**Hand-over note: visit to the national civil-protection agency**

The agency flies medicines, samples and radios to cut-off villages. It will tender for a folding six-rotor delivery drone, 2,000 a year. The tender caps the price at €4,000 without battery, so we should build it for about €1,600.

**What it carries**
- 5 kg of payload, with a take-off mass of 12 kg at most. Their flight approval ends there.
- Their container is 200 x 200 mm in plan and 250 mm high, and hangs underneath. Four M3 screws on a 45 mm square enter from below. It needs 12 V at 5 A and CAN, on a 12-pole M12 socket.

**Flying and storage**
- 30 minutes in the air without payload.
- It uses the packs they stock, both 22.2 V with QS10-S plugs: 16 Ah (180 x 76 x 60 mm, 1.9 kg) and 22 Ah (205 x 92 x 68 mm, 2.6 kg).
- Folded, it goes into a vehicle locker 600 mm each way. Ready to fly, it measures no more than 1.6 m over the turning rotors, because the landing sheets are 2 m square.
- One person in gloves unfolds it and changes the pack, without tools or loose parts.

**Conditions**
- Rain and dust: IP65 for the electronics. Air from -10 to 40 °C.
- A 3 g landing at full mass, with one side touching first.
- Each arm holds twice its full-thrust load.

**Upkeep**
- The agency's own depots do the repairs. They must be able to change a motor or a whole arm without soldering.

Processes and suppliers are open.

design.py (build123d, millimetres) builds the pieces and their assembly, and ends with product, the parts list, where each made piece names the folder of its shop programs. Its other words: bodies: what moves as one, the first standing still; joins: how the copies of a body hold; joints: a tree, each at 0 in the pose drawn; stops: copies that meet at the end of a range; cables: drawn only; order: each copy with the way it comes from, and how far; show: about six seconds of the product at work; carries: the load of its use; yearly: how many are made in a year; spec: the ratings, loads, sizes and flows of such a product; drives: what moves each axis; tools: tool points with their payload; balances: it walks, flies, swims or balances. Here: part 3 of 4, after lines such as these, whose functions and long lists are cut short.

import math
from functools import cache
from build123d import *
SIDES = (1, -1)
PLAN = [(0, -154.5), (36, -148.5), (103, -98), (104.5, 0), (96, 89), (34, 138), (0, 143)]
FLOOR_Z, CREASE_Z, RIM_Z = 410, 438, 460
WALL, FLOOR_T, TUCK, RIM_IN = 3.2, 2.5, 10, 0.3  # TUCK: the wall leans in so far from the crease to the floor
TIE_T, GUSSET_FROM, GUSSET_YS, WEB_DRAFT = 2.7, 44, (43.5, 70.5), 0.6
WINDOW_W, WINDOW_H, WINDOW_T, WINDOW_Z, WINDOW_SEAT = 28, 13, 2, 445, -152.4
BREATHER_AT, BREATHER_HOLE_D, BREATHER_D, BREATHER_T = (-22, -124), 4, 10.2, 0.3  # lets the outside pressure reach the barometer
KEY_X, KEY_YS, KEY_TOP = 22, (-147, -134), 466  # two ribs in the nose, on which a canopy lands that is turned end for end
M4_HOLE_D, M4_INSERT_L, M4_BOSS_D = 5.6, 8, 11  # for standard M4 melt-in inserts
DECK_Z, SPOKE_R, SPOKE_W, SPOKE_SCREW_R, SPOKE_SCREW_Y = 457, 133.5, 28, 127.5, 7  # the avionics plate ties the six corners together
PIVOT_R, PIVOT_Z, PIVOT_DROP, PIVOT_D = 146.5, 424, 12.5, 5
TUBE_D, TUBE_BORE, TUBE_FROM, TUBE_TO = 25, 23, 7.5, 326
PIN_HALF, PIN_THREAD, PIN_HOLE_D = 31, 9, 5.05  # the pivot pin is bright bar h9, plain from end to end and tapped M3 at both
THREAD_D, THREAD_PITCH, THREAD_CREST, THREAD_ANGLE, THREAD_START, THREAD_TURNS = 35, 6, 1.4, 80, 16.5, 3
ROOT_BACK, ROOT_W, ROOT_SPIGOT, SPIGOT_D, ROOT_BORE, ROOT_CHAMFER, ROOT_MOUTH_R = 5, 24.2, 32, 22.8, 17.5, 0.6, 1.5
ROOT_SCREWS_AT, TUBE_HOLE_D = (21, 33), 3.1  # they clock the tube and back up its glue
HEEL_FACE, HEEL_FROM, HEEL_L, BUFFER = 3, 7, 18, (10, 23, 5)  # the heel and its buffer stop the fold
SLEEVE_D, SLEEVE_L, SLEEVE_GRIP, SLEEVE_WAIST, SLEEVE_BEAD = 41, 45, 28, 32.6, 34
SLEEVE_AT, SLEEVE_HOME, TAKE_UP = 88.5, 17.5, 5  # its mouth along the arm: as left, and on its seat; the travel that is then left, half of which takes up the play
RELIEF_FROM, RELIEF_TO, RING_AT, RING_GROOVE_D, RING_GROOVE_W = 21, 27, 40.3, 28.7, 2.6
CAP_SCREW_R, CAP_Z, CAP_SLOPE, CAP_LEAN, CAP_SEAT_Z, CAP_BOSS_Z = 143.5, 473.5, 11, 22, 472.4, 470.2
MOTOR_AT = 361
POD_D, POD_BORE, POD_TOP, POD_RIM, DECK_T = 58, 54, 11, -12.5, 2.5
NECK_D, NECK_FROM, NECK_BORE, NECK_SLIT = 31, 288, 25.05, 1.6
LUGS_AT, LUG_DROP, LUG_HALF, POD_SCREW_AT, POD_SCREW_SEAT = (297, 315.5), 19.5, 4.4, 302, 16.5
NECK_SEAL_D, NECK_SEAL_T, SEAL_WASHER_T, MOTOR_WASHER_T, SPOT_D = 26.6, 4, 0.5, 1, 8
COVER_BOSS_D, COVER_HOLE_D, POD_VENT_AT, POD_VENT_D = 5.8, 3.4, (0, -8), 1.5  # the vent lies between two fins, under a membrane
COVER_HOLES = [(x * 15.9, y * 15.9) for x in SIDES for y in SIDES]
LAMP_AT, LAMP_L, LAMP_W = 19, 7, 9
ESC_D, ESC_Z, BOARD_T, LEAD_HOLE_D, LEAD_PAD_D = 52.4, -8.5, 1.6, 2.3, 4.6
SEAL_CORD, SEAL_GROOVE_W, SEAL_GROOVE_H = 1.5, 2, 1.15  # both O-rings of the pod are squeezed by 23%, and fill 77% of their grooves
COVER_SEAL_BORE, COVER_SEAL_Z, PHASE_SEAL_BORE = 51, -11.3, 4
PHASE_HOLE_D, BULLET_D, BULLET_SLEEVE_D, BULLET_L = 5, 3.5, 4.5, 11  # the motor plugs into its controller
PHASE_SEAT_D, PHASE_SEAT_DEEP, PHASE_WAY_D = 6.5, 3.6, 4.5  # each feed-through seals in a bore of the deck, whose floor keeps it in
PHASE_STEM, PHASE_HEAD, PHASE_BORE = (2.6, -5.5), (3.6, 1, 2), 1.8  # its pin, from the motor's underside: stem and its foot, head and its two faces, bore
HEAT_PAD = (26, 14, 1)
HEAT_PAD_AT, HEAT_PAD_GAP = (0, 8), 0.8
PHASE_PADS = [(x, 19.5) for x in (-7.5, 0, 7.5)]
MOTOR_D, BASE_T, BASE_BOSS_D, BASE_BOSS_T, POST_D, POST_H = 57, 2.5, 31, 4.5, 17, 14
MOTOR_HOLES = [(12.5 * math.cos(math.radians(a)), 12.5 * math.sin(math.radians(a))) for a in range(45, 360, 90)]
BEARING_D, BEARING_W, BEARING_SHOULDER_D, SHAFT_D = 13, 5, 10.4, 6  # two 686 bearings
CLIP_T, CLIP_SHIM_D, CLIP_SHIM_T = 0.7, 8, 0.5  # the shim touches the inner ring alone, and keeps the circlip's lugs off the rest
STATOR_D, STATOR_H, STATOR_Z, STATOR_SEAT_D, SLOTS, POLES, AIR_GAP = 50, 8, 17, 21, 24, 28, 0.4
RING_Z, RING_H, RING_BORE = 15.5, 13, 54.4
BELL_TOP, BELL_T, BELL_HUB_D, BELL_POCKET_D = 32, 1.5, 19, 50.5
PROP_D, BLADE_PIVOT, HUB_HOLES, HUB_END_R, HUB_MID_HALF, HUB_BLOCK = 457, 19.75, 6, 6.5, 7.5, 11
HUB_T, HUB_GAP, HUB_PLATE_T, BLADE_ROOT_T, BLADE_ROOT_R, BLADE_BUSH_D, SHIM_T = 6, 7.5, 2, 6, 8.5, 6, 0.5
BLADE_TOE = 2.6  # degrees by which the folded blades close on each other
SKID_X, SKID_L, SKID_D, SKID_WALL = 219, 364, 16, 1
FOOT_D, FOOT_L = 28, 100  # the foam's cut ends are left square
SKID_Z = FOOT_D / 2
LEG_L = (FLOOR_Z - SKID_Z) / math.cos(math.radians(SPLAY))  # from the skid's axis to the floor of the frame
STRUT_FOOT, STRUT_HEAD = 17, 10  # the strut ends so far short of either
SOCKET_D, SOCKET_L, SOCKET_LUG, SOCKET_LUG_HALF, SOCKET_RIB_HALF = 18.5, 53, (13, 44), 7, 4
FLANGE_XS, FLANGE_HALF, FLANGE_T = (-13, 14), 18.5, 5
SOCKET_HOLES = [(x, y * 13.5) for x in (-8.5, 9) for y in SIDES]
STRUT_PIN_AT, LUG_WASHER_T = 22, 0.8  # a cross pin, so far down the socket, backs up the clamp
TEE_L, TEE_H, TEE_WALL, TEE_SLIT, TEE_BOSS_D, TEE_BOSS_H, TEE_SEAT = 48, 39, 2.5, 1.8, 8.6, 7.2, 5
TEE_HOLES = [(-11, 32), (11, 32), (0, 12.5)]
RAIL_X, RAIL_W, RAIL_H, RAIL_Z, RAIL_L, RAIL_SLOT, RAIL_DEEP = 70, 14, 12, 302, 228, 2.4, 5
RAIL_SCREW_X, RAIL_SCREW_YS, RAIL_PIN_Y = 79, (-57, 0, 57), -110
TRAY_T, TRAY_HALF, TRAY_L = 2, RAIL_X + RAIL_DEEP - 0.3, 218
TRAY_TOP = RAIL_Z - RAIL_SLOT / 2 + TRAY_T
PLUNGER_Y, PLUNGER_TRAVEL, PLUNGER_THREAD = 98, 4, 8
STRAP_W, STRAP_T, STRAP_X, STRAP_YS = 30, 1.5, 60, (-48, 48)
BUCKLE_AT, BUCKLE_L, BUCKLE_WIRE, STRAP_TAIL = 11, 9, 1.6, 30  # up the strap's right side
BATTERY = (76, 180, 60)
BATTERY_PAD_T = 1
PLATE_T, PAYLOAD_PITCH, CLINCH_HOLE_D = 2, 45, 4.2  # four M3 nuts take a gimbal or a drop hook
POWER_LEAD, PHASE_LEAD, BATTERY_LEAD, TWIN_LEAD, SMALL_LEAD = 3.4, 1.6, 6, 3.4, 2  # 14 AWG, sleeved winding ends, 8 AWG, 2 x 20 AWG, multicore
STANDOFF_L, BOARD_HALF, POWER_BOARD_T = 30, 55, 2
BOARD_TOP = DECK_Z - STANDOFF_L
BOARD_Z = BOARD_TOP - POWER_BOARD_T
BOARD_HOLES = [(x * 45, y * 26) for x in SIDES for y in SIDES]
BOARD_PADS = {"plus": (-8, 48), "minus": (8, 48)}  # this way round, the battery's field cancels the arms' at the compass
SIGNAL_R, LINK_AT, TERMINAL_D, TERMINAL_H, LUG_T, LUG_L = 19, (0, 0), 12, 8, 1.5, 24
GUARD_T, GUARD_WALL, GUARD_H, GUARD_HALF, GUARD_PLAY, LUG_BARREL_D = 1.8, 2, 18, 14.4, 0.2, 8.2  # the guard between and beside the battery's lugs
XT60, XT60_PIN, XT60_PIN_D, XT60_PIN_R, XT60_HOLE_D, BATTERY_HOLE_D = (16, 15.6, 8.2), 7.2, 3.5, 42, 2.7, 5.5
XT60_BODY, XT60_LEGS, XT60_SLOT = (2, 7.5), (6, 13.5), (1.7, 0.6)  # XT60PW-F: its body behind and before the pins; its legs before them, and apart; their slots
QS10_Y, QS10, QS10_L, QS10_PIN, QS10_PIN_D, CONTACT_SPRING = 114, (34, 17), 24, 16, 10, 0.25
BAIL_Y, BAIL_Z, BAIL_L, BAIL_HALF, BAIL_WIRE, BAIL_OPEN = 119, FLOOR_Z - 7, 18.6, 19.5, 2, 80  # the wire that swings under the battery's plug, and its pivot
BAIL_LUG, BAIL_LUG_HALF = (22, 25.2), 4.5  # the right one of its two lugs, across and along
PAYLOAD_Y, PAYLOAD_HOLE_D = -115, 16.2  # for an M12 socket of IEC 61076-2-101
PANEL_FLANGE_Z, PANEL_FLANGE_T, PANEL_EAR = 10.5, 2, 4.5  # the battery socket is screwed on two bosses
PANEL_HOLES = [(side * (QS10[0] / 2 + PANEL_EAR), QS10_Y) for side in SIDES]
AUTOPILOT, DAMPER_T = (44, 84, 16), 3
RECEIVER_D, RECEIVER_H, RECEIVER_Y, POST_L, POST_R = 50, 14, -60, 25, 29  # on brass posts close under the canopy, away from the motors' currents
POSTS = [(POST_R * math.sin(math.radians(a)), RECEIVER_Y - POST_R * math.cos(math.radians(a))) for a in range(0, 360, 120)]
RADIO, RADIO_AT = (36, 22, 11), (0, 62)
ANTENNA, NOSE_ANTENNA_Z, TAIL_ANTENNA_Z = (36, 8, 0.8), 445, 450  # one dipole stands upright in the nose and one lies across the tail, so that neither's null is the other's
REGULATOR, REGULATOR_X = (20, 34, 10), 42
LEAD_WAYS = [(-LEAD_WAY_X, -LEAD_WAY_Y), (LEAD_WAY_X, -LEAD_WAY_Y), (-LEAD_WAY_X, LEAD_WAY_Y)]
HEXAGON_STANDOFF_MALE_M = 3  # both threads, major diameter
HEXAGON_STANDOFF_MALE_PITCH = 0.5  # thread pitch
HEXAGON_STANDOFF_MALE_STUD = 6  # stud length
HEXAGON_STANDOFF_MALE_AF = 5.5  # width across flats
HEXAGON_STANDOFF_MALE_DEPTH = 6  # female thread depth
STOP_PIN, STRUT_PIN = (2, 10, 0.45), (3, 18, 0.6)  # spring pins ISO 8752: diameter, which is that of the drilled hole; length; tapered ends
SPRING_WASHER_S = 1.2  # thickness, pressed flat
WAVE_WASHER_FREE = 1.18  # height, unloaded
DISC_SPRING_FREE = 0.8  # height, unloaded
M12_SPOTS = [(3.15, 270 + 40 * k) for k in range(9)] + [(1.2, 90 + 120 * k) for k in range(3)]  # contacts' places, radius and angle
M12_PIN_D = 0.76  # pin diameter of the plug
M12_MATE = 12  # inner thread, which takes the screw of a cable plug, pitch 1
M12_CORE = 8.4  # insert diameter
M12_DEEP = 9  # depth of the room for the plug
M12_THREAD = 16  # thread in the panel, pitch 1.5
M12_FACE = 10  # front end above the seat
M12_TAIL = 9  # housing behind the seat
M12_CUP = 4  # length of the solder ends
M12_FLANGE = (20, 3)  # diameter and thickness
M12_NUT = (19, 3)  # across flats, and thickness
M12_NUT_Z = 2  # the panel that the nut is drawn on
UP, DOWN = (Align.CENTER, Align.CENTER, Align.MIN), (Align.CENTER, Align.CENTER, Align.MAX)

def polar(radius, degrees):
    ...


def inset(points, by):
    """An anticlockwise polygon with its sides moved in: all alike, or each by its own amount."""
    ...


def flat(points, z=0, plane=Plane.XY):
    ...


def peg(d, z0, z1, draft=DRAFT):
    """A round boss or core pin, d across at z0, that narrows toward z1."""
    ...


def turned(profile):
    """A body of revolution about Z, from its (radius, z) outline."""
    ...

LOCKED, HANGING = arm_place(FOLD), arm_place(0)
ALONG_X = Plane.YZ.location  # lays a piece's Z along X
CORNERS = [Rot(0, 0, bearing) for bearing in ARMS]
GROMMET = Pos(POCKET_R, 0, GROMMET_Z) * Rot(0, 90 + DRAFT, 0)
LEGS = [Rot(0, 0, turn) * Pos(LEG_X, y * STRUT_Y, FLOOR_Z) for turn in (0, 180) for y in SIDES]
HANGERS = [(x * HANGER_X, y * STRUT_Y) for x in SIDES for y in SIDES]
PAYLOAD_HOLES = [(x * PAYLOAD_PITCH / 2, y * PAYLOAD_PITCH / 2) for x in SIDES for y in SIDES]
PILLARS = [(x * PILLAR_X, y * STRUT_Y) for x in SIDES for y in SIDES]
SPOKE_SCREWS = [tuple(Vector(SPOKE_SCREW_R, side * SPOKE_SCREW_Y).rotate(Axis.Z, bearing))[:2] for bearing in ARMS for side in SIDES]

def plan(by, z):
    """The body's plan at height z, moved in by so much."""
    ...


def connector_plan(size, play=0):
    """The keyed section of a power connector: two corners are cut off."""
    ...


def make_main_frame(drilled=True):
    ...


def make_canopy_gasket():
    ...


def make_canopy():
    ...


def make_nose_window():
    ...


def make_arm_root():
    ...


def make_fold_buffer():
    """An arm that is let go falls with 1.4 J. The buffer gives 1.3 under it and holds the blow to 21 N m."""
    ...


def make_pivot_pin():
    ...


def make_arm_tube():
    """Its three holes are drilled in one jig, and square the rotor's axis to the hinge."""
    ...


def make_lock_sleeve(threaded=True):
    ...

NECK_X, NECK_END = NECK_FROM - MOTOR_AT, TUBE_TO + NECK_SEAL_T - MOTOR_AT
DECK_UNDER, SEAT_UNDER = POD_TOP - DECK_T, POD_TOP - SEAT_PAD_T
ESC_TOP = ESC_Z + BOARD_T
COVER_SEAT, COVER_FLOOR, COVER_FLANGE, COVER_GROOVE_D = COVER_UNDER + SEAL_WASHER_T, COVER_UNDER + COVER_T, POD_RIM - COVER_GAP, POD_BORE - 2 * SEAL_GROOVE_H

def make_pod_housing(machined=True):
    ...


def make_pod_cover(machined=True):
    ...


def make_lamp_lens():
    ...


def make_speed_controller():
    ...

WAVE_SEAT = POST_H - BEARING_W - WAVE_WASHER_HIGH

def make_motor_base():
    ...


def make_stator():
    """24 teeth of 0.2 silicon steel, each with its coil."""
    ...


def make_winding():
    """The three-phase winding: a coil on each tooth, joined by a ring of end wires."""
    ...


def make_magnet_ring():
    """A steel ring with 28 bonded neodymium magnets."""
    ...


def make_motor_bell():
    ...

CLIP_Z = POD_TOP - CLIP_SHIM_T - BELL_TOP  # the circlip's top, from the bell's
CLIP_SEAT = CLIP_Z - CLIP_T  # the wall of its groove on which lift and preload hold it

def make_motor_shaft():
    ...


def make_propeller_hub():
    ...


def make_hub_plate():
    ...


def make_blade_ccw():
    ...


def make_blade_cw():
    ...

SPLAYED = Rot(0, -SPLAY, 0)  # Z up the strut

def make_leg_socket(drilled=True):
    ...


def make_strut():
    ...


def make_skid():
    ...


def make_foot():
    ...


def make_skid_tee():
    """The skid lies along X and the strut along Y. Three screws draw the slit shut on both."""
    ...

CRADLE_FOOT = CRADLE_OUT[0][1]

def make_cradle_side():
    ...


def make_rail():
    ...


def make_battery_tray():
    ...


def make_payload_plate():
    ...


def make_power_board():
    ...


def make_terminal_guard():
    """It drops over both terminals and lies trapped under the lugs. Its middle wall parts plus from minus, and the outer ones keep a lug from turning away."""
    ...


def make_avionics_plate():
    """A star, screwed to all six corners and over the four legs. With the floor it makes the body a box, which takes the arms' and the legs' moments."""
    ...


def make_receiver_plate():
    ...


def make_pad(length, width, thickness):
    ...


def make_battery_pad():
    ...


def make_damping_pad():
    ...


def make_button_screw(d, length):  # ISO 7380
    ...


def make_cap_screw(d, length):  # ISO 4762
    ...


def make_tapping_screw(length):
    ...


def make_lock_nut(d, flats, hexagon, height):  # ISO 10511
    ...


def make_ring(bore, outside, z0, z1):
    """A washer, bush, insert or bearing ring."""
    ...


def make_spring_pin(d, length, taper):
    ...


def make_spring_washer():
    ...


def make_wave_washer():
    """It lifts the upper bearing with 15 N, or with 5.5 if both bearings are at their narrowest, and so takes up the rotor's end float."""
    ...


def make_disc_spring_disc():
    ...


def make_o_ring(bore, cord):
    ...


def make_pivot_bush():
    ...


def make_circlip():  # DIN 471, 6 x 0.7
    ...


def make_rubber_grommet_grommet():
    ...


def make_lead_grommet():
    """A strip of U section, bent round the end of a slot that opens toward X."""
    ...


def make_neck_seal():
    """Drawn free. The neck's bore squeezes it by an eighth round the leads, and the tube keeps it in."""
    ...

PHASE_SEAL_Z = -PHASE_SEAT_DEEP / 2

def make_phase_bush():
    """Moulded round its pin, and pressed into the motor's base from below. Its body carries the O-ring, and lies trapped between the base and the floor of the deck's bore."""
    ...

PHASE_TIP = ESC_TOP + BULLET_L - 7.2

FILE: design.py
def make_phase_pin():
    """A hollow bullet pin, drawn as it sits in its sprung socket. The winding's end is threaded through it and soldered at its tip, in the open, which also seals it."""
    (stem, foot), (head, under, top) = PHASE_STEM, PHASE_HEAD
    r, collar, shoulder, tip = BULLET_D / 2 + 0.02, PHASE_WAY_D / 2 - 0.15, ESC_TOP + BULLET_L + 0.3 - POD_TOP, PHASE_TIP - POD_TOP
    return turned([(PHASE_BORE / 2, top), (head / 2, top), (head / 2, under), (stem / 2, under), (stem / 2, foot), (collar, foot), (collar, shoulder), (r, shoulder), (r, tip + 1), (r - 0.6, tip),
                   (PHASE_BORE / 2, tip)])


def make_phase_socket():
    r, tail = BULLET_SLEEVE_D / 2, LEAD_HOLE_D / 2 - 0.1
    return turned([(0, -BOARD_T - 0.4), (tail, -BOARD_T - 0.4), (tail, 0), (r, 0), (r, BULLET_L), (BULLET_D / 2 + 0.3, BULLET_L), (BULLET_D / 2, BULLET_L - 0.5), (BULLET_D / 2, BULLET_L - 8), (0, BULLET_L - 8)])


def make_battery_terminal():
    r, tail = TERMINAL_D / 2, BATTERY_HOLE_D / 2 - 0.1
    return turned([(0, -POWER_BOARD_T), (tail, -POWER_BOARD_T), (tail, 0), (r, 0), (r, TERMINAL_H), (2.5, TERMINAL_H), (2.5, 0.5), (0, 0.5)])


def make_ring_lug():
    """Its barrel points along Y."""
    with BuildPart() as lug:
        with BuildSketch():
            Circle(TERMINAL_D / 2)
            Rectangle(8, LUG_L - 10, align=(Align.CENTER, Align.MIN))
            Circle(2.65, mode=Mode.SUBTRACT)
        extrude(amount=LUG_T)
        add(Pos(0, 0, 4) * Rot(-90, 0, 0) * make_ring(BATTERY_LEAD, LUG_BARREL_D, LUG_L - 12, LUG_L))
    return lug.part


def make_clinch_nut():
    return turned([(1.5, -0.9), (CLINCH_HOLE_D / 2, -0.9), (CLINCH_HOLE_D / 2, 0), (3.15, 0), (3.15, 1.5), (1.5, 1.5)])


def make_payload_socket():
    r, flange = M12_THREAD / 2, M12_FLANGE[0] / 2
    return turned([(M12_MATE / 2, -M12_TAIL), (r, -M12_TAIL), (r, -M12_FLANGE[1]), (flange, -M12_FLANGE[1]), (flange, 0), (r, 0), (r, M12_FACE - 0.4), (r - 0.4, M12_FACE), (M12_MATE / 2, M12_FACE)])


def make_payload_insert():
    with BuildPart() as insert:
        add([peg(M12_MATE, -M12_TAIL, M12_FACE - M12_DEEP, 0), peg(M12_CORE, -M12_TAIL, M12_FACE - 0.5, 0)])
        with Locations((0, M12_CORE / 2, M12_FACE)):  # keyway of the coding
            Box(0.9, 0.7, 2 * M12_DEEP, mode=Mode.SUBTRACT)
        with Locations(*[polar(*spot) for spot in M12_SPOTS]):
            Hole(M12_PIN_D / 2 + 0.23)
    return insert.part


def make_payload_contacts():
    with BuildPart() as contacts:
        with Locations(*[polar(*spot) for spot in M12_SPOTS]):
            add(peg(M12_PIN_D + 0.4, -M12_TAIL - M12_CUP, M12_FACE - 0.8, 0))
            add([peg(M12_PIN_D + 0.04, M12_FACE - 0.8 - M12_DEEP, M12_FACE, 0), peg(M12_PIN_D + 0.04, -M12_TAIL - M12_CUP, -M12_TAIL - 0.8, 0)], mode=Mode.SUBTRACT)
    return contacts.part


def make_payload_nut():
    with BuildPart() as nut:
        with BuildSketch(Plane.XY.offset(M12_NUT_Z)):
            RegularPolygon(M12_NUT[0] / 2, 6, major_radius=False)
            Circle(M12_THREAD / 2 + 0.04, mode=Mode.SUBTRACT)
        extrude(amount=M12_NUT[1])
    return nut.part


def make_payload_cap():
    r, bore = M12_THREAD / 2 - 0.5, M12_CORE / 2 + 0.2
    return turned([(bore, M12_FACE - 6), (M12_MATE / 2, M12_FACE - 6), (M12_MATE / 2, M12_FACE), (r, M12_FACE), (r, M12_FACE + 4.5), (r - 0.5, M12_FACE + 5), (0, M12_FACE + 5), (0, M12_FACE + 1), (bore, M12_FACE + 1)])


def make_hexagon_standoff_male_standoff(length):
    up, down = (Align.CENTER, Align.CENTER, Align.MIN), (Align.CENTER, Align.CENTER, Align.MAX)
    with BuildPart() as standoff:
        Cylinder(0.59 * HEXAGON_STANDOFF_MALE_AF, length, align=up)
        chamfer(standoff.edges().filter_by(GeomType.CIRCLE), 0.08 * HEXAGON_STANDOFF_MALE_AF)  # turned ends, which cut the hexagon's corners
        with BuildSketch():
            RegularPolygon(HEXAGON_STANDOFF_MALE_AF / 2, 6, major_radius=False, rotation=30)
        extrude(amount=length, mode=Mode.INTERSECT)
        with Locations((0, 0, length)):
            Cylinder(HEXAGON_STANDOFF_MALE_M / 2, HEXAGON_STANDOFF_MALE_DEPTH, align=down, mode=Mode.SUBTRACT)  # female thread, at its major diameter
        Cylinder(HEXAGON_STANDOFF_MALE_M / 2 - 0.65 * HEXAGON_STANDOFF_MALE_PITCH, 1.5 * HEXAGON_STANDOFF_MALE_PITCH, align=down)  # undercut
        with Locations((0, 0, -1.5 * HEXAGON_STANDOFF_MALE_PITCH)):
            Cylinder(HEXAGON_STANDOFF_MALE_M / 2, HEXAGON_STANDOFF_MALE_STUD - 1.5 * HEXAGON_STANDOFF_MALE_PITCH, align=down)  # stud
        chamfer(standoff.edges().group_by(Axis.Z)[0], 0.6 * HEXAGON_STANDOFF_MALE_PITCH)
    return standoff.part


def make_plunger_body():
    with BuildPart() as body:
        Cylinder(4, PLUNGER_THREAD, align=DOWN)
        with BuildSketch():
            RegularPolygon(5, 6, major_radius=False)
        extrude(amount=5)
        Hole(2.03)
    return body.part


def make_plunger_pin():
    tip = -PLUNGER_THREAD - PLUNGER_TRAVEL
    return turned([(0, tip), (1.7, tip), (2, tip + 0.3), (2, 5), (6, 5), (6, 11), (10, 15), (10, 22), (9, 23), (3.5, 23), (3.5, 19), (0, 19)])


def make_connector_shroud(size, length, pitch, panel=False):
    """A power connector's shroud and its two pins, with its mouth on z = 0; a panel type has a flange with two screw holes, and split pins that are drawn apart."""
    with BuildPart() as socket:
        extrude(flat(connector_plan(size)), length)
        if panel:
            with BuildSketch(Plane.XY.offset(PANEL_FLANGE_Z)):
                RectangleRounded(size[0] + 2 * PANEL_EAR + 7, size[1] + 3, 2)
                with GridLocations(size[0] + 2 * PANEL_EAR, 1, 2, 1):
                    Circle(1.6, mode=Mode.SUBTRACT)
            extrude(amount=PANEL_FLANGE_T)
        extrude(flat(connector_plan(size, -0.9)), length / 2, mode=Mode.SUBTRACT)
        if not panel:
            with GridLocations(pitch, 1, 2, 1):
                add(peg(XT60_PIN_D + 0.04, 1, length / 2, 0))  # tight in the other half's sleeves
    return socket.part


def make_split_pin():
    """A contact of the battery socket. Its four fingers are drawn as they stand before the plug's sleeve closes them."""
    r, root = QS10_PIN_D / 2, QS10_L / 2
    with BuildPart() as pin:
        add(turned([(r - 0.8, 1), (r - 0.3, 1), (r + CONTACT_SPRING, 2.5), (r + CONTACT_SPRING, 5), (r - 0.05, 9), (r - 0.05, root), (r - 0.85, root), (r - 0.55, 3.5)]))
        with Locations(Pos(0, 0, root - 1), Pos(0, 0, root - 1) * Rot(0, 0, 90)):
            Box(3 * r, 0.6, root, align=DOWN, mode=Mode.SUBTRACT)
    return pin.part


def make_plug_bail():
    """It stands on its bar, with its pivots on top. Their ends spring apart into the frame's two lugs."""
    with BuildPart() as bail:
        with BuildLine(Plane.XZ):
            FilletPolyline((0, 0), (BAIL_HALF, 0), (BAIL_HALF, BAIL_L), (BAIL_LUG[1] - 0.6, BAIL_L), radius=2.5)
        with BuildSketch(Plane.YZ):
            Circle(BAIL_WIRE / 2)
        sweep()
        mirror(about=Plane.YZ)
    return bail.part


def make_connector_nose(size, length, pitch, pin_d, grip):
    """The half with the sleeves, which is the live one."""
    with BuildPart() as nose:
        extrude(flat(connector_plan(size, -0.95)), length / 2)
        extrude(flat(connector_plan(size)), grip, dir=(0, 0, -1))
        with GridLocations(pitch, 1, 2, 1):
            add(peg(pin_d, 0.5, length / 2, 0), mode=Mode.SUBTRACT)
    return nose.part


def make_arm_socket():
    """An XT60PW-F. Its two pins and two fixing legs point along Y, through the board."""
    through = XT60[2] / 2 + POWER_BOARD_T + 0.8
    with BuildPart() as socket:
        add(make_connector_nose(XT60[1:], XT60[0], XT60_PIN, XT60_PIN_D, sum(XT60_BODY)))
        with BuildSketch(Plane.XZ):
            with Locations((0, -XT60_BODY[1])), GridLocations(XT60_PIN, 1, 2, 1):
                Circle(XT60_HOLE_D / 2 - 0.1)
            with Locations((0, XT60_LEGS[0] - XT60_BODY[1])), GridLocations(XT60_LEGS[1], 1, 2, 1):
                Rectangle(XT60_SLOT[1] - 0.2, XT60_SLOT[0] - 0.5)
        extrude(amount=-through)
    return socket.part


def make_breather():
    with BuildPart() as patch:
        Cylinder(BREATHER_D / 2, BREATHER_T, align=UP)
    return patch.part


def make_unit(size, edge=2):
    """A boxed electronic unit or battery, standing on z = 0."""
    with BuildPart() as unit:
        Box(*size, align=UP)
        fillet(unit.edges(), edge)
    return unit.part


def make_receiver():
    with BuildPart() as puck:
        Cylinder(RECEIVER_D / 2, RECEIVER_H, align=UP)
        fillet(puck.edges().group_by(Axis.Z)[-1], 5)
    return puck.part


STRAP_FOOT, STRAP_TOP = (STRAP_X - 2, 0), (BATTERY[0] / 2 - 0.3, BATTERY_PAD_T + BATTERY[2])
STRAP_LEAN = math.degrees(math.atan2(STRAP_FOOT[0] - STRAP_TOP[0], STRAP_TOP[1]))
BUCKLE = Pos(STRAP_FOOT[0], 0, 0) * Rot(0, -STRAP_LEAN, 0) * Pos(STRAP_T + BUCKLE_WIRE / 2, 0, BUCKLE_AT)  # its lower bar, with z up the strap


def make_strap():
    slot, (half, top) = STRAP_FOOT[0], STRAP_TOP
    loop = [(-slot, -TRAY_T), (slot, -TRAY_T), (slot, 0), (half, top), (-half, top), (-slot, 0)]
    with BuildPart() as strap:
        extrude(flat(inset(loop, -STRAP_T), plane=Plane.XZ), STRAP_W / 2, both=True)
        with BuildSketch(Plane(BUCKLE * Pos(0, 0, BUCKLE_L) * Plane.XZ.location)):  # its end goes round the buckle's upper bar, and lies doubled back
            Circle(BUCKLE_WIRE / 2 + STRAP_T - 0.1)
            with Locations((-BUCKLE_WIRE / 2 - 0.1, 0)):
                Rectangle(STRAP_T + 0.1, STRAP_TAIL, align=Align.MIN)
        extrude(amount=STRAP_W / 2, both=True)
        with Locations(BUCKLE * Pos(0, 0, BUCKLE_L) * Rot(90, 0, 0)):
            Cylinder(BUCKLE_WIRE / 2, STRAP_W, mode=Mode.SUBTRACT)
        extrude(flat(loop, plane=Plane.XZ), STRAP_W, both=True, mode=Mode.SUBTRACT)
    return strap.part


def make_strap_buckle():
    half = STRAP_W / 2 + 2.5
    with BuildPart() as buckle:
        with BuildLine(Plane.YZ):
            FilletPolyline((0, 0), (half, 0), (half, BUCKLE_L), (0, BUCKLE_L), radius=2)
        with BuildSketch(Plane.XZ):
            Circle(BUCKLE_WIRE / 2)
        sweep()
        mirror(about=Plane.XZ)
    return buckle.part


def make_tail_antenna():
    """It is stuck on the inside of the tail, and follows its curve."""
    length, width, thick = ANTENNA
    levels = [(WALL - RIM_IN * (z - CREASE_Z) / (RIM_Z + 1 - CREASE_Z), z) for z in (TAIL_ANTENNA_Z - width / 2, TAIL_ANTENNA_Z + width / 2)]
    with BuildPart() as antenna:
        loft([plan(by, z) for by, z in levels], ruled=True)
        loft([plan(by + thick, z) for by, z in levels], ruled=True, mode=Mode.SUBTRACT)
        with Locations((0, PLAN[-1][1], TAIL_ANTENNA_Z)):
            Box(length, length, 2 * width, mode=Mode.INTERSECT)
    return antenna.part


# ---------------------------------------------------------------- places
FLIP, TO_MINUS_Y, TO_PLUS_Y = Rot(180, 0, 0), Rot(90, 0, 0), Rot(-90, 0, 0)
ARM_PLACES = [corner * HANGING for corner in CORNERS]
PODS = [arm * Pos(MOTOR_AT, 0, 0) for arm in ARM_PLACES]
BELLS = [pod * Pos(0, 0, BELL_TOP) for pod in PODS]
SLEEVES = [arm * Pos(SLEEVE_AT, 0, 0) * ALONG_X for arm in ARM_PLACES]
BLADE_PINS = [bell * Pos(0, side * BLADE_PIVOT, HUB_T) for bell in BELLS for side in SIDES]
BLADES = [pin * Pos(0, 0, HUB_GAP - SHIM_T - BLADE_ROOT_T / 2) * Rot(0, 0, 180 + SIDES[k % 2] * BLADE_TOE) for k, pin in enumerate(BLADE_PINS)]
BEARINGS = [pod * Pos(0, 0, POD_TOP + z) for pod in PODS for z in (0, POST_H - BEARING_W)]
CLAMPS = [pod * Pos(at - MOTOR_AT, 0, -LUG_DROP) for pod in PODS for at in LUGS_AT]
TEES = [leg * SPLAYED * Pos(0, 0, -LEG_L) * ALONG_X for leg in LEGS]
SKIDS = [Pos(side * SKID_X, -SKID_L / 2, SKID_Z) * TO_PLUS_Y for side in SIDES]
SOCKET_LUGS = [leg * SPLAYED * Pos(SOCKET_LUG[0], 0, -SOCKET_LUG[1]) * (TO_MINUS_Y if k < 2 else TO_PLUS_Y) for k, leg in enumerate(LEGS)]
RAILS = [Pos(RAIL_X, 0, RAIL_Z), Pos(-RAIL_X, 0, RAIL_Z) * Rot(0, 180, 0)]
PLUNGER = Pos(RAIL_X + RAIL_W, PLUNGER_Y, RAIL_Z) * ALONG_X
XT60_Z = BOARD_TOP + XT60[2] / 2
XT60_MOUTHS = [corner * Pos(XT60_PIN_R + XT60_BODY[1], 0, XT60_Z) * ALONG_X * Rot(0, 0, 180) for corner in CORNERS]
DECK_TOP = DECK_Z + PLATE_T
RECEIVER_Z = DECK_TOP + POST_L + PLATE_T
PLUG_GRIP = 24
PIVOT_ENDS = [corner * Pos(PIVOT_R, side * PIN_HALF, PIVOT_Z) * Rot(-90 * side, 0, 0) for corner in CORNERS for side in SIDES]
PHASES = [pod * Pos(x, y) for pod in PODS for x, y in PHASE_PADS]
TERMINALS = [Pos(x, y, BOARD_TOP) for x, y in BOARD_PADS.values()]
PAYLOAD_SOCKET = Pos(0, PAYLOAD_Y, FLOOR_Z + FLOOR_T) * FLIP
GUARD = Pos(0, BOARD_PADS["plus"][1], BOARD_TOP)
LEAD_GROMMETS = [Pos(x, y, DECK_TOP) * Rot(0, 0, 0 if x > 0 else 180) for x, y in LEAD_WAYS]
BREATHERS = [Pos(*BREATHER_AT, FLOOR_Z + FLOOR_T)] + [pod * Pos(*POD_VENT_AT, COVER_FLOOR) for pod in PODS]
STRUT_PINS = [leg * SPLAYED * Pos(0, 0, -STRUT_PIN_AT) * TO_MINUS_Y for leg in LEGS]
NOSE_ANTENNA = Pos(TIE_T / 2 - KEY_X, KEY_YS[1] - ANTENNA[1] / 2 - 1, FLOOR_Z) * Rot(0, 90 - 0.55, 0) * Pos(FLOOR_Z - NOSE_ANTENNA_Z, 0)  # on the left rib's inner face


def point(place, x=0, y=0, z=0):
    return [round(v, 3) for v in (place * Pos(x, y, z)).position]


def way(place, x=0, y=0, z=0):
    return [round(v, 5) for v in ((place * Pos(x, y, z)).position - place.position).normalized()]


if __name__ == "__main__":
    insert_m3, short_insert, insert_m4 = make_ring(3, 4, -6, 0), make_ring(3, 4, -4, 0), make_ring(4, M4_HOLE_D, -M4_INSERT_L, 0)
    button = {(d, length): make_button_screw(d, length) for d, length in ((3, 4), (3, 5), (3, 6), (3, 8), (3, 10), (3, 12), (3, 16), (4, 10), (4, 12), (4, 16), (5, 8))}
    cap, pivot_pin, washer_m3, buffer = {length: make_cap_screw(3, length) for length in (12, 14)}, make_pivot_pin(), make_ring(3.2, 7, 0, 0.5), make_fold_buffer()
    root, tube, sleeve, bush, grommet = make_arm_root(), make_arm_tube(), make_lock_sleeve(), make_pivot_bush(), make_rubber_grommet_grommet()
    housing, cover, lens, controller = make_pod_housing(), make_pod_cover(), make_lamp_lens(), make_speed_controller()
    phase_bush, phase_pin, phase_socket, neck_seal = make_phase_bush(), make_phase_pin(), make_phase_socket(), make_neck_seal()
    cover_washer, motor_washer, washer_m4 = make_ring(3, 6, 0, SEAL_WASHER_T), make_ring(3, 6, 0, MOTOR_WASHER_T), make_ring(4.1, 8, 0, SEAL_WASHER_T)
    base, stator, winding, magnets, bell, shaft = make_motor_base(), make_stator(), make_winding(), make_magnet_ring(), make_motor_bell(), make_motor_shaft()
    wave_washer, clip_shim, breather = make_wave_washer(), make_ring(SHAFT_D + 0.05, CLIP_SHIM_D, 0, CLIP_SHIM_T), make_breather()
    inner_ring, outer_ring, circlip = make_ring(SHAFT_D, 8.2, 0, BEARING_W), make_ring(8.3, BEARING_D, 0, BEARING_W), make_circlip()
    hub, hub_plate, blade_ccw, blade_cw = make_propeller_hub(), make_hub_plate(), make_blade_ccw(), make_blade_cw()
    blade_bush, blade_shim, disc_spring, head_washer = make_ring(4.1, BLADE_BUSH_D, 0, HUB_GAP), make_ring(6.2, 13, 0, SHIM_T), make_disc_spring_disc(), make_ring(4.3, 12, 0, 2)
    nut_m3, tapping, clinch_nut, terminal, ring_lug = make_lock_nut(3, 5.5, 2.4, 4), make_tapping_screw(9.5), make_clinch_nut(), make_battery_terminal(), make_ring_lug()
    sleeve_ring, cover_seal, motor_seal, heat_pad = make_o_ring(24, 2), make_o_ring(COVER_SEAL_BORE, SEAL_CORD), make_o_ring(PHASE_SEAL_BORE, SEAL_CORD), make_pad(*HEAT_PAD)
    socket, strut, skid, foot, tee = make_leg_socket(), make_strut(), make_skid(), make_foot(), make_skid_tee()
    cradle, rail, strap, regulator = make_cradle_side(), make_rail(), make_strap(), make_unit(REGULATOR)
    standoff, post = (make_hexagon_standoff_male_standoff(length) for length in (STANDOFF_L, POST_L))
    xt60_socket, xt60_plug, split_pin = make_arm_socket(), make_connector_shroud(XT60[1:], XT60[0], XT60_PIN), make_split_pin()
    lead_grommet, lock_washer, buckle = make_lead_grommet(), make_spring_washer(), make_strap_buckle()
    lug_washer, strut_pin = make_ring(3.2, 9, 0, LUG_WASHER_T), make_spring_pin(*STRUT_PIN)
    assembly = Compound(children=[
        Location() * make_main_frame(),  # Main frame-1
        Pos(0, 0, RIM_Z) * make_canopy_gasket(),  # Canopy gasket-1
        Location() * make_canopy(),  # Canopy-1
        *[corner * Pos(CAP_SCREW_R, 0, CAP_BOSS_Z) * insert_m4 for corner in CORNERS],  # Canopy insert
        *[corner * Pos(CAP_SCREW_R, 0, CAP_SEAT_Z) * washer_m4 for corner in CORNERS],  # Canopy washer
        *[corner * Pos(CAP_SCREW_R, 0, CAP_SEAT_Z + SEAL_WASHER_T) * button[4, 10] for corner in CORNERS],  # Canopy screw
        Pos(0, WINDOW_SEAT, WINDOW_Z) * TO_MINUS_Y * make_nose_window(),  # Nose window-1
        Pos(0, WINDOW_SEAT, WINDOW_Z) * TO_PLUS_Y * make_unit((17, 7, 7), 0.5),  # Status lamp-1
        *[place * breather for place in BREATHERS],  # Breather
        *[corner * GROMMET * grommet for corner in CORNERS],  # Grommet
        *[corner * Pos(PIVOT_R, 0, PIVOT_Z) * TO_MINUS_Y * pivot_pin for corner in CORNERS],  # Pivot pin
        *[place * washer_m3 for place in PIVOT_ENDS],  # Pivot washer
        *[place * Pos(0, 0, 0.5) * button[3, 8] for place in PIVOT_ENDS],  # Pivot screw
        *[arm * root for arm in ARM_PLACES],  # Arm root
        *[arm * Pos(0, side * ROOT_W / 2, -PIVOT_DROP) * Rot(-90 * side, 0, 0) * bush for arm in ARM_PLACES for side in SIDES],  # Pivot bush
        *[arm * tube for arm in ARM_PLACES],  # Arm tube
        *[arm * Pos(at, 0, -TUBE_D / 2) * FLIP * button[3, 4] for arm in ARM_PLACES for at in ROOT_SCREWS_AT],  # Root screw
        *[arm * Pos(HEEL_FACE, 0, BUFFER[0] / 2 - PIVOT_DROP - HEEL_L) * Rot(0, -90, 0) * buffer for arm in ARM_PLACES],  # Fold buffer
        *[place * sleeve for place in SLEEVES],  # Lock sleeve
        *[place * Pos(0, 0, RING_AT) * sleeve_ring for place in SLEEVES],  # Sleeve ring
        *[pod * housing for pod in PODS],  # Pod housing
        *[pod * Pos(NECK_END, 0, 0) * ALONG_X * neck_seal for pod in PODS],  # Neck seal
        *[place * Pos(0, -LUG_HALF, 0) * TO_MINUS_Y * cap[14] for place in CLAMPS],  # Clamp screw
        *[place * Pos(0, LUG_HALF, 0) * TO_PLUS_Y * nut_m3 for place in CLAMPS],  # Clamp nut
        *[arm * Pos(POD_SCREW_AT, 0, POD_SCREW_SEAT) * button[3, 5] for arm in ARM_PLACES],  # Pod screw
        *[pod * Pos(0, 0, ESC_Z) * controller for pod in PODS],  # Speed controller
        *[pod * Pos(*HEAT_PAD_AT, ESC_Z - HEAT_PAD[2]) * heat_pad for pod in PODS],  # Heat pad
        *[pod * cover for pod in PODS],  # Pod cover
        *[pod * Pos(0, 0, COVER_SEAL_Z) * cover_seal for pod in PODS],  # Cover seal
        *[place * Pos(0, 0, POD_TOP + PHASE_SEAL_Z) * motor_seal for place in PHASES],  # Motor seal
        *[place * Pos(0, 0, POD_TOP) * phase_bush for place in PHASES],  # Lead bush
        *[place * Pos(0, 0, POD_TOP) * phase_pin for place in PHASES],  # Phase pin
        *[place * Pos(0, 0, ESC_TOP) * phase_socket for place in PHASES],  # Phase socket
        *[pod * Pos(LAMP_AT, 0, COVER_FLOOR) * lens for pod in PODS],  # Lamp lens
        *[pod * Pos(x, y, COVER_SEAT) * FLIP * cover_washer for pod in PODS for x, y in COVER_HOLES],  # Cover washer
        *[pod * Pos(x, y, COVER_SEAT - SEAL_WASHER_T) * FLIP * button[3, 12] for pod in PODS for x, y in COVER_HOLES],  # Cover screw
        *[pod * Pos(0, 0, POD_TOP) * base for pod in PODS],  # Motor base
        *[pod * Pos(x, y, SEAT_UNDER) * FLIP * motor_washer for pod in PODS for x, y in MOTOR_HOLES],  # Motor washer
        *[pod * Pos(x, y, SEAT_UNDER - MOTOR_WASHER_T) * FLIP * button[3, 10] for pod in PODS for x, y in MOTOR_HOLES],  # Motor screw
        *[pod * Pos(0, 0, STATOR_Z) * stator for pod in PODS],  # Stator
        *[pod * Pos(0, 0, STATOR_Z) * winding for pod in PODS],  # Winding
        *[pod * Pos(0, 0, POD_TOP + WAVE_SEAT) * wave_washer for pod in PODS],  # Wave washer
        *[place * outer_ring for place in BEARINGS],  # Bearing outer ring
        *[place * inner_ring for place in BEARINGS],  # Bearing inner ring
        *[pod * Pos(0, 0, RING_Z) * magnets for pod in PODS],  # Magnet ring
        *[place * bell for place in BELLS],  # Motor bell
        *[place * shaft for place in BELLS],  # Motor shaft
        *[place * Pos(0, 0, CLIP_Z) * clip_shim for place in BELLS],  # Shaft shim
        *[place * Pos(0, 0, CLIP_SEAT) * circlip for place in BELLS],  # Circlip
        *[place * hub for place in BELLS],  # Propeller hub
        *[place * Pos(0, side * HUB_HOLES, HUB_T) * cap[12] for place in BELLS for side in SIDES],  # Hub screw
        *[place * Pos(0, 0, HUB_T + HUB_GAP) * hub_plate for place in BELLS],  # Hub plate
        *[place * blade_bush for place in BLADE_PINS],  # Blade bush
        *[place * Pos(0, 0, z) * blade_shim for place in BLADE_PINS for z in (HUB_GAP - BLADE_ROOT_T - 2 * SHIM_T, HUB_GAP - SHIM_T)],  # Blade shim
        *[place * blade_ccw for k, place in enumerate(BLADES) if k // 2 % 2 == 0],  # Blade CCW
        *[place * blade_cw for k, place in enumerate(BLADES) if k // 2 % 2 == 1],  # Blade CW
        *[place * disc_spring for place in BLADE_PINS],  # Disc spring
        *[place * Pos(0, 0, HUB_GAP + HUB_PLATE_T) * head_washer for place in BLADE_PINS],  # Blade washer
        *[place * Pos(0, 0, HUB_GAP + HUB_PLATE_T + 2) * button[4, 16] for place in BLADE_PINS],  # Blade screw
        *[leg * socket for leg in LEGS],  # Leg socket
        *[leg * Pos(x, y) * FLIP * insert_m3 for leg in LEGS for x, y in SOCKET_HOLES],  # Socket insert
        *[leg * Pos(x, y, -FLANGE_T - 0.03) * FLIP * cap[12] for leg in LEGS for x, y in SOCKET_HOLES],  # Socket screw
        *[place * Pos(0, 0, SOCKET_LUG_HALF) * insert_m3 for place in SOCKET_LUGS],  # Lug insert
        *[place * Pos(0, 0, -SOCKET_LUG_HALF) * FLIP * lug_washer for place in SOCKET_LUGS],  # Lug washer

        *[place * Pos(0, 0, -SOCKET_LUG_HALF - LUG_WASHER_T) * FLIP * cap[14] for place in SOCKET_LUGS],  # Lug screw
        *[place * strut_pin for place in STRUT_PINS],  # Strut pin
        *[leg * SPLAYED * Pos(0, 0, STRUT_FOOT - LEG_L) * strut for leg in LEGS],  # Strut
        *[place * tee for place in TEES],  # Skid tee
        *[place * Pos(x, y, -TEE_SEAT) * FLIP * short_insert for place in TEES for x, y in TEE_HOLES],  # Tee insert
        *[place * Pos(x, y, TEE_SEAT) * button[3, 10] for place in TEES for x, y in TEE_HOLES],  # Tee screw
        *[place * skid for place in SKIDS],  # Skid
        *[place * Pos(0, 0, z) * foot for place in SKIDS for z in (0, SKID_L - FOOT_L)],  # Foot
        *[Rot(0, 0, turn) * cradle for turn in (0, 180)],  # Cradle side
        *[Pos(x, y, FLOOR_Z) * insert_m4 for x, y in HANGERS],  # Hanger insert
        *[Pos(x, y, FLOOR_Z + 4) * washer_m4 for x, y in HANGERS],  # Hanger washer
        *[Pos(x, y, FLOOR_Z + 4 + SEAL_WASHER_T) * button[4, 12] for x, y in HANGERS],  # Hanger screw
        *[place * rail for place in RAILS],  # Rail
        RAILS[1] * Pos(RAIL_DEEP / 2, RAIL_PIN_Y) * make_spring_pin(*STOP_PIN),  # Stop pin-1
        Pos(0, 0, CRADLE_FOOT - PLATE_T) * make_payload_plate(),  # Payload plate-1
        *[Pos(x, y, CRADLE_FOOT) * clinch_nut for x, y in PAYLOAD_HOLES],  # Payload nut
        *[Pos(side * RAIL_SCREW_X, y, CRADLE_FOOT - PLATE_T) * FLIP * button[3, 16] for side in SIDES for y in RAIL_SCREW_YS],  # Rail screw
        PLUNGER * make_plunger_body(),  # Plunger body-1
        PLUNGER * make_plunger_pin(),  # Plunger pin-1
        Pos(0, 0, TRAY_TOP - TRAY_T) * make_battery_tray(),  # Battery tray-1
        Pos(0, 0, TRAY_TOP) * make_battery_pad(),  # Battery pad-1
        Pos(0, 0, TRAY_TOP + BATTERY_PAD_T) * make_unit(BATTERY, 3),  # Battery-1
        *[Pos(0, y, TRAY_TOP) * strap for y in STRAP_YS],  # Strap
        *[Pos(0, y, TRAY_TOP) * BUCKLE * buckle for y in STRAP_YS],  # Strap buckle
        Pos(0, QS10_Y, FLOOR_Z) * make_connector_shroud(QS10, QS10_L, QS10_PIN, panel=True),  # Battery socket-1
        *[Pos(side * QS10_PIN / 2, QS10_Y, FLOOR_Z) * split_pin for side in SIDES],  # Battery contact
        Pos(0, QS10_Y, FLOOR_Z) * make_connector_nose(QS10, QS10_L, QS10_PIN, QS10_PIN_D, PLUG_GRIP),  # Battery plug-1
        Pos(0, BAIL_Y, BAIL_Z - BAIL_L) * make_plug_bail(),  # Plug bail-1
        PAYLOAD_SOCKET * make_payload_socket(),  # Payload socket-1
        PAYLOAD_SOCKET * make_payload_insert(),  # Payload socket insert-1
        PAYLOAD_SOCKET * make_payload_contacts(),  # Payload socket contacts-1
        PAYLOAD_SOCKET * Pos(0, 0, FLOOR_T - M12_NUT_Z) * make_payload_nut(),  # Payload socket nut-1
        PAYLOAD_SOCKET * make_payload_cap(),  # Payload cap-1
        *[Pos(x, y, FLOOR_Z + PANEL_FLANGE_Z + PANEL_FLANGE_T) * tapping for x, y in PANEL_HOLES],  # Panel screw
        *[Pos(x, y, BOARD_Z) * insert_m3 for x, y in BOARD_HOLES],  # Board insert
        Pos(0, 0, BOARD_Z) * make_power_board(),  # Power board-1
        *[place * xt60_socket for place in XT60_MOUTHS],  # Arm socket
        *[place * xt60_plug for place in XT60_MOUTHS],  # Arm plug
        *[place * terminal for place in TERMINALS],  # Battery terminal
        GUARD * make_terminal_guard(),  # Terminal guard-1
        *[place * Pos(0, 0, TERMINAL_H) * ring_lug for place in TERMINALS],  # Battery lug
        *[place * Pos(0, 0, TERMINAL_H + LUG_T) * lock_washer for place in TERMINALS],  # Terminal washer
        *[place * Pos(0, 0, TERMINAL_H + LUG_T + SPRING_WASHER_S) * button[5, 8] for place in TERMINALS],  # Terminal screw
        *[Pos(x, y, BOARD_TOP) * standoff for x, y in BOARD_HOLES],  # Standoff
        *[Pos(x, y, DECK_Z) * insert_m4 for x, y in SPOKE_SCREWS + PILLARS],  # Deck insert
        Pos(0, 0, DECK_Z) * make_avionics_plate(),  # Avionics plate-1
        *[place * lead_grommet for place in LEAD_GROMMETS],  # Lead grommet
        *[Pos(x, y, DECK_TOP) * button[4, 10] for x, y in SPOKE_SCREWS + PILLARS],  # Deck screw
        *[Pos(x, y, DECK_TOP) * button[3, 6] for x, y in BOARD_HOLES],  # Plate screw
        Pos(0, 0, DECK_TOP) * make_damping_pad(),  # Damping pad-1
        Pos(0, 0, DECK_TOP + DAMPER_T) * make_unit(AUTOPILOT),  # Autopilot-1
        *[Pos(x, y, DECK_TOP) * post for x, y in POSTS],  # Receiver post
        *[Pos(x, y, DECK_Z) * FLIP * nut_m3 for x, y in POSTS],  # Post nut
        Pos(0, 0, RECEIVER_Z - PLATE_T) * make_receiver_plate(),  # Receiver plate-1
        *[Pos(x, y, RECEIVER_Z) * button[3, 6] for x, y in POSTS],  # Post screw
        Pos(0, RECEIVER_Y, RECEIVER_Z) * make_receiver(),  # Satellite receiver-1
        Pos(*RADIO_AT, DECK_TOP) * make_unit(RADIO),  # Radio-1
        NOSE_ANTENNA * make_pad(*ANTENNA),  # Antenna-1
        Location() * make_tail_antenna(),  # Tail antenna-1
        Pos(-REGULATOR_X, 0, DECK_TOP) * regulator,  # Avionics regulator-1
        Pos(REGULATOR_X, 0, DECK_TOP) * regulator,  # Payload regulator-1
    ])


# ---------------------------------------------------------------- product
def made(name, material, finish, **more):
    return {name: {"folder": name.lower().replace(" ", "_"), "material": material, "finish": finish, **more}}


def bought(name, what, finish=None, material=None, grams=None, **more):
    return {name: {key: value for key, value in dict(bought=what, finish=finish, material=material, grams=grams, **more).items() if value is not None}}


def threaded(male, d, pitch, z0, z1):
    return {"male": male, "d": d, "pitch": pitch, "from": [0, 0, z0], "to": [0, 0, z1]}


def copies(name, count, first=0):
    return [f"{name}-{first + n + 1}" for n in range(count)]


def of_arm(k, name, each=1):
    """The copies of a piece that belong to arm k."""
    return copies(name, each, k * each)


def put(names, direction=None, travel=None, **more):
    step = {"put": [names] if isinstance(names, str) else names, **more}
    return {**step, "from": list(direction), "travel": travel} if direction else step


def group(name, steps):
    return {"group": name, "steps": steps}


def lead(d, finish, *points):
    return {"d": d, "finish": finish + " rubber", "through": list(points)}


def via(body, place, at, heading):
    return [body, point(place, *at), way(place, *heading)]


NYLON, BLACK, BLACK_STEEL = "PA6-GF30", "#232325 plastic", "blackened steel"
BLACK_METAL = "#1b1b1d paint"  # the look of the anodised pieces and of the painted castings
STATOR_UNIT, PLUNGER_UNIT = "wound stator 5008, 24 slots, 300 rpm/V, 22.2 V 40 A", "index plunger M8x1, short thread 8, pin 4, travel 4"
PHASE_UNIT, SOCKET_UNIT = "sealed feed-through with a hollow 3.5 mm bullet pin, 45 A", "QS10 panel socket with two split spring pins, 180 A, 300 A for short times"
M12_UNIT, M4_INSERT = "circular connector M12 A, 12 pins, panel, rear mount, 30 V, 1.5 A", "brass heat-set insert M4 x 8, for a 5.6 hole"
STRAP_UNIT = "hook-and-loop battery strap 30 x 400 with a steel buckle"
M4_THREAD = [threaded(False, 4, 0.7, 0, -M4_INSERT_L)]


def standoff_threads(length):
    return [threaded(True, 3, 0.5, -0.75, -HEXAGON_STANDOFF_MALE_STUD), threaded(False, 3, 0.5, length, length - HEXAGON_STANDOFF_MALE_DEPTH)]


PIECES = {
    **made("Main frame", NYLON, BLACK), **made("Canopy", "ASA", "white plastic"), **made("Canopy gasket", "foam", "black rubber"), **made("Nose window", "acrylic", "#6d7074 plastic"),
    **made("Arm root", "aluminium 6061-T6", BLACK_METAL), **made("Lock sleeve", NYLON, BLACK), **made("Pod housing", "aluminium A380", BLACK_METAL), **made("Pod cover", "aluminium A380", BLACK_METAL),
    **made("Lamp lens", "PC", "#19c421 plastic"), **made("Speed controller", "FR4", "black"), **made("Power board", "FR4", "green"),
    **made("Motor base", "aluminium 6061-T6", BLACK_METAL), **made("Motor bell", "aluminium 6061-T6", BLACK_METAL), **made("Motor shaft", "stainless steel 420", "stainless steel"),
    **made("Propeller hub", "aluminium 6061-T6", "aluminium"), **made("Hub plate", "aluminium 5052-H32", "aluminium"),
    **made("Blade CCW", NYLON, "#2e2e30 plastic"), **made("Blade CW", NYLON, "#2e2e30 plastic"),
    **made("Leg socket", NYLON, BLACK), **made("Skid tee", NYLON, BLACK), **made("Strut", "aluminium 6061-T6", BLACK_METAL), **made("Skid", "aluminium 6061-T6", BLACK_METAL),
    **made("Foot", "foam", "black rubber"), **made("Cradle side", NYLON, BLACK), **made("Rail", "aluminium 6061-T6", BLACK_METAL),
    **made("Battery tray", "aluminium 5052-H32", BLACK_METAL), **made("Payload plate", "aluminium 5052-H32", BLACK_METAL), **made("Avionics plate", "aluminium 5052-H32", BLACK_METAL),
    **made("Damping pad", "foam", "black rubber"), **made("Battery pad", "rubber", "black rubber"), **made("Fold buffer", "rubber", "black rubber"),
    **made("Pivot pin", "stainless steel 303", "stainless steel"), **made("Receiver plate", "aluminium 5052-H32", BLACK_METAL), **made("Terminal guard", NYLON + " V0", BLACK),
    **bought("Arm tube", "carbon fibre tube 25 x 23, twill, cut to length and drilled", "#2b2b2b plastic", "carbon fibre", 38),
    **bought("Stator", STATOR_UNIT, "steel", "electrical steel", 58), **bought("Winding", STATOR_UNIT, "copper", "copper", 26),
    **bought("Magnet ring", f"motor rotor ring 5008 with 28 neodymium magnets, bore {RING_BORE} H7", BLACK_STEEL, "steel", 38),
    **bought("Bearing outer ring", "BEARING 686"), **bought("Bearing inner ring", "BEARING 686"),
    **bought("Circlip", "shaft circlip DIN 471 6 x 0.7, groove 5.7 x 0.8", "blackened spring steel", "spring steel", 0.14, flexible=True),
    **bought("Shaft shim", "shim ring 6 x 8 x 0.5, stainless steel", "stainless steel", "stainless steel 304", 0.085),
    **bought("Wave washer", f"wave spring washer for bearing 624, 12.6 x 10 x 0.2, 15 N, {WAVE_WASHER_FREE} free", "bright steel", "spring steel", 0.072, flexible=True),
    **bought("Pivot bush", "flanged plain bush 5 x 6 x 6, flange 10 x 0.5, plastic", "dark grey plastic", "filled pa6 with solid lubricant", 0.12),
    **bought("Grommet", "rubber grommet, blind, for an 18 mm hole, 18 x 14, 2 mm panel", "black rubber", "rubber", 1.8, flexible=True),
    **bought("Lead grommet", "self-adhesive edge grommet strip for 2 mm sheet, cut to 39", "black rubber", "rubber", 0.39, flexible=True),
    **bought("Sleeve ring", "ORING 24x2"), **bought("Cover seal", "ORING 51x1.5"), **bought("Motor seal", "ORING 4x1.5"),
    **bought("Lead bush", PHASE_UNIT, "white plastic", "PBT", 0.16), **bought("Phase pin", PHASE_UNIT, "gold", "brass, gold plated", 0.75),
    **bought("Phase socket", "sprung 3.5 mm bullet socket for a circuit board, 45 A", "gold", "brass, gold plated", 0.9),
    **bought("Heat pad", "self-adhesive thermal pad 26 x 14 x 1, acrylic rubber, 3 W/mK", "grey rubber", "rubber", 1),
    **bought("Blade bush", "stainless steel spacer 4.1 x 6 x 7.5", "stainless steel", "stainless steel 304", 0.9),
    **bought("Blade shim", "ptfe washer 6.2 x 13 x 0.5, glass-filled", "white plastic", "PTFE", 0.11),
    **bought("Disc spring", f"disc spring DIN 2093 C, 12.5 x 6.2 x 0.35, {DISC_SPRING_FREE} free, 151 N", "stainless steel", "stainless spring steel", 0.25, flexible=True),
    **bought("Neck seal", "sealing insert for an M32 cable gland, three holes", "black rubber", "EPDM rubber", 2.5),
    **bought("Cover washer", "sealing washer 3 x 6 x 0.5, nylon", "black plastic", "PA6", 0.012), **bought("Canopy washer", "sealing washer 4.1 x 8 x 0.5, nylon", "white plastic", "PA6", 0.02),
    **bought("Motor washer", "sealing ring 3 x 6 x 1, soft aluminium", "aluminium", "aluminium", 0.06), **bought("Hanger washer", "sealing washer 4.1 x 8 x 0.5, nylon", "white plastic", "PA6", 0.02),
    **bought("Blade washer", "aluminium washer 4.3 x 12 x 2", "aluminium", "aluminium", 0.5),
    # Screws that go into metal carry a locking patch (DIN 267-28); the standard names don't say so
    **bought("Pivot screw", "ISO7380 M3x8", "stainless steel"), **bought("Pivot washer", "ISO7089 M3", "stainless steel"), **bought("Canopy screw", "ISO7380 M4x10", "stainless steel"),
    **bought("Root screw", "ISO7380 M3x4", "stainless steel"), **bought("Pod screw", "ISO7380 M3x5", "blackened stainless steel"), **bought("Deck screw", "ISO7380 M4x10", "stainless steel"),
    **bought("Post screw", "ISO7380 M3x6", "stainless steel"), **bought("Post nut", "ISO10511 M3", "stainless steel"), **bought("Terminal screw", "ISO7380 M5x8", "stainless steel"),
    **bought("Blade screw", "ISO7380 M4x16", "stainless steel"), **bought("Hanger screw", "ISO7380 M4x12", "stainless steel"),
    **bought("Clamp screw", "ISO4762 M3x14", BLACK_STEEL), **bought("Clamp nut", "ISO10511 M3", BLACK_STEEL), **bought("Cover screw", "ISO7380 M3x12", "stainless steel"),
    **bought("Motor screw", "ISO7380 M3x10", "stainless steel"), **bought("Hub screw", "ISO4762 M3x12", BLACK_STEEL), **bought("Socket screw", "ISO4762 M3x12", BLACK_STEEL),
    **bought("Lug screw", "ISO4762 M3x14", "stainless steel"), **bought("Tee screw", "ISO7380 M3x10", BLACK_STEEL), **bought("Rail screw", "ISO7380 M3x16", BLACK_STEEL),
    **bought("Plate screw", "ISO7380 M3x6", "stainless steel"), **bought("Panel screw", "TAPPING 2.9x9.5", "stainless steel"),
    **bought("Stop pin", "slotted spring pin ISO 8752 2 x 10, heavy duty, 2.82 kN", "oiled spring steel", "spring steel", 0.146, flexible=True),
    **bought("Strut pin", "slotted spring pin ISO 8752 3 x 18, heavy duty, 6.32 kN", "blackened spring steel", "spring steel", 0.6, flexible=True),
    **bought("Lug washer", "large or penny washer ISO7093 M3, 9 x 0.8, zinc steel", "zinc steel", "mild steel", 0.35),  # at 0.4 N m it bears on the lug with 14 MPa
    **bought("Terminal washer", "spring lock washer M5, DIN 127 B, 5.1 x 9.2 x 1.2", "zinc steel", "zinc steel", 0.364),
    **{name: entry for use in ("Canopy", "Hanger", "Deck") for name, entry in bought(use + " insert", M4_INSERT, "brass", "brass", 0.9, threads=M4_THREAD).items()},
    **bought("Socket insert", "INSERT M3x6"), **bought("Lug insert", "INSERT M3x6"), **bought("Payload nut", "CLINCH M3"),
    **bought("Board insert", "INSERT M3x6"), **bought("Tee insert", "INSERT M3x4"),
    **bought("Standoff", "male-female hexagon standoff M3 x 30 + 6, 5.5 across flats, brass", "brass", "brass", 6.7, threads=standoff_threads(STANDOFF_L)),
    **bought("Receiver post", "male-female hexagon standoff M3 x 25 + 6, 5.5 across flats, brass", "brass", "brass", 5.57, threads=standoff_threads(POST_L)),
    **bought("Plunger body", PLUNGER_UNIT, BLACK_STEEL, "zinc steel", 4, threads=[threaded(True, 8, 1, 0, -PLUNGER_THREAD)]), **bought("Plunger pin", PLUNGER_UNIT, BLACK, "steel pin with a pa6 knob", 7),
    **bought("Battery", "lithium polymer battery pack 6S, 22.2 V, 16 Ah, 15 C, with balance lead and a monitor board with thermistor", "#303032 plastic", "lithium polymer", 1900),
    **bought("Strap", STRAP_UNIT, "black fabric", "fabric", 12, flexible=True), **bought("Strap buckle", STRAP_UNIT, "stainless steel", "stainless steel 304", 1.3),
    **bought("Battery socket", SOCKET_UNIT, "black plastic", "PA6", 26), **bought("Battery contact", SOCKET_UNIT, "brass", "spring brass", 1.8, flexible=True),
    **bought("Battery plug", "QS10-S anti-spark plug, 180 A, 300 A for short times", "black plastic", "PA6", 30),
    **bought("Plug bail", "bail of 2 mm stainless spring wire, bent to drawing", "stainless steel", "stainless spring steel", 2, flexible=True),
    **bought("Battery terminal", "screw terminal M5 for a circuit board, 12 x 8, 250 A", "tin", "brass, tinned", 6.8, threads=[threaded(False, 5, 0.8, TERMINAL_H, 0.5)]),
    **bought("Battery lug", "crimp ring lug M5 for 8 AWG", "tin", "copper, tinned", 4.6),
    **bought("Payload socket", M12_UNIT, "nickel", "brass, nickel plated", 17.1, threads=[threaded(True, M12_THREAD, 1.5, 0, M12_FACE), threaded(False, M12_MATE, 1, M12_FACE - M12_DEEP, M12_FACE)]),
    **bought("Payload socket insert", M12_UNIT, "black plastic", "pa66", 2), **bought("Payload socket contacts", M12_UNIT, "gold", "brass, gold plated", 1.58),
    **bought("Payload socket nut", M12_UNIT, "nickel", "brass, nickel plated", 2.8, threads=[threaded(False, M12_THREAD, 1.5, M12_NUT_Z, M12_NUT_Z + M12_NUT[1])]),
    **bought("Payload cap", "screw cap for an M12 socket, IP67", "black plastic", "PA6", 1.3, threads=[threaded(True, M12_MATE, 1, M12_FACE - 6, M12_FACE)]),
    **bought("Antenna", "self-adhesive dipole antenna 2.4 GHz, 36 x 8, with coaxial lead", "black plastic", "PET", 1.5),
    **bought("Tail antenna", "self-adhesive flexible dipole antenna 2.4 GHz, 36 x 8, with coaxial lead", "black plastic", "PET", 1.5),
    **bought("Arm socket", "XT60PW-F board socket, 60 A", "yellow plastic", "PA6", 4), **bought("Arm plug", "XT60-M plug, 60 A", "yellow plastic", "PA6", 4),
    **bought("Autopilot", "flight controller module 5 V 2.5 W with gyroscopes, accelerometers and barometer", "dark grey plastic", "ABS", 49),
    **bought("Satellite receiver", "GNSS receiver module 5 V 0.5 W with compass", "black plastic", "ABS", 32),
    **bought("Radio", "2.4 GHz control and telemetry radio module 5 V 2 W", "dark grey plastic", "ABS", 20),
    **bought("Avionics regulator", "DC-DC converter module 22.2 V to 5 V 3 A, fused", "blue plastic", "ABS", 18),
    **bought("Payload regulator", "DC-DC converter module 22.2 V to 12 V 5 A, fused", "blue plastic", "ABS", 18),
    **bought("Status lamp", "status LED module 5 V 0.3 W", "clear", "PC", 2), **bought("Breather", "self-adhesive membrane vent 10.2 on a polyester carrier, IP67", "white plastic", "PET", 0.03),
}

ABOVE, BELOW, NOSE, TAIL, WORLD = (0, 0, 1), (0, 0, -1), (0, -1, 0), (0, 1, 0), Location()
HOVER_TORQUE, PEAK_TORQUE, TOP_RPM, PAYLOAD_KG = 0.45, 0.9, 5900, 5  # 20 N a rotor at 4200 rpm; 39 N at the 5900 that 22.2 V gives under load
LOCK_TURN = (SLEEVE_AT - SLEEVE_HOME) / THREAD_PITCH * 360
SLEEVE_BACK = (NECK_FROM - SLEEVE_AT - SLEEVE_L) / THREAD_PITCH * 360
BATTERY_TOP, PLUG_OUT = TRAY_TOP + BATTERY_PAD_T + BATTERY[2], QS10_L / 2 + 2

bodies = {"frame": ["Main frame-1"], "tray": ["Battery tray-1", "Battery pad-1", "Battery-1", *copies("Strap", 2), *copies("Strap buckle", 2)], "plunger": ["Plunger pin-1"], "battery plug": ["Battery plug-1"], "plug bail": ["Plug bail-1"]}
# All brass inserts are knurled and melted in
joins = [[name, "Main frame-1", "press"] for name in copies("Canopy insert", 6) + copies("Socket insert", 16) + copies("Board insert", 4) + copies("Deck insert", 16)]
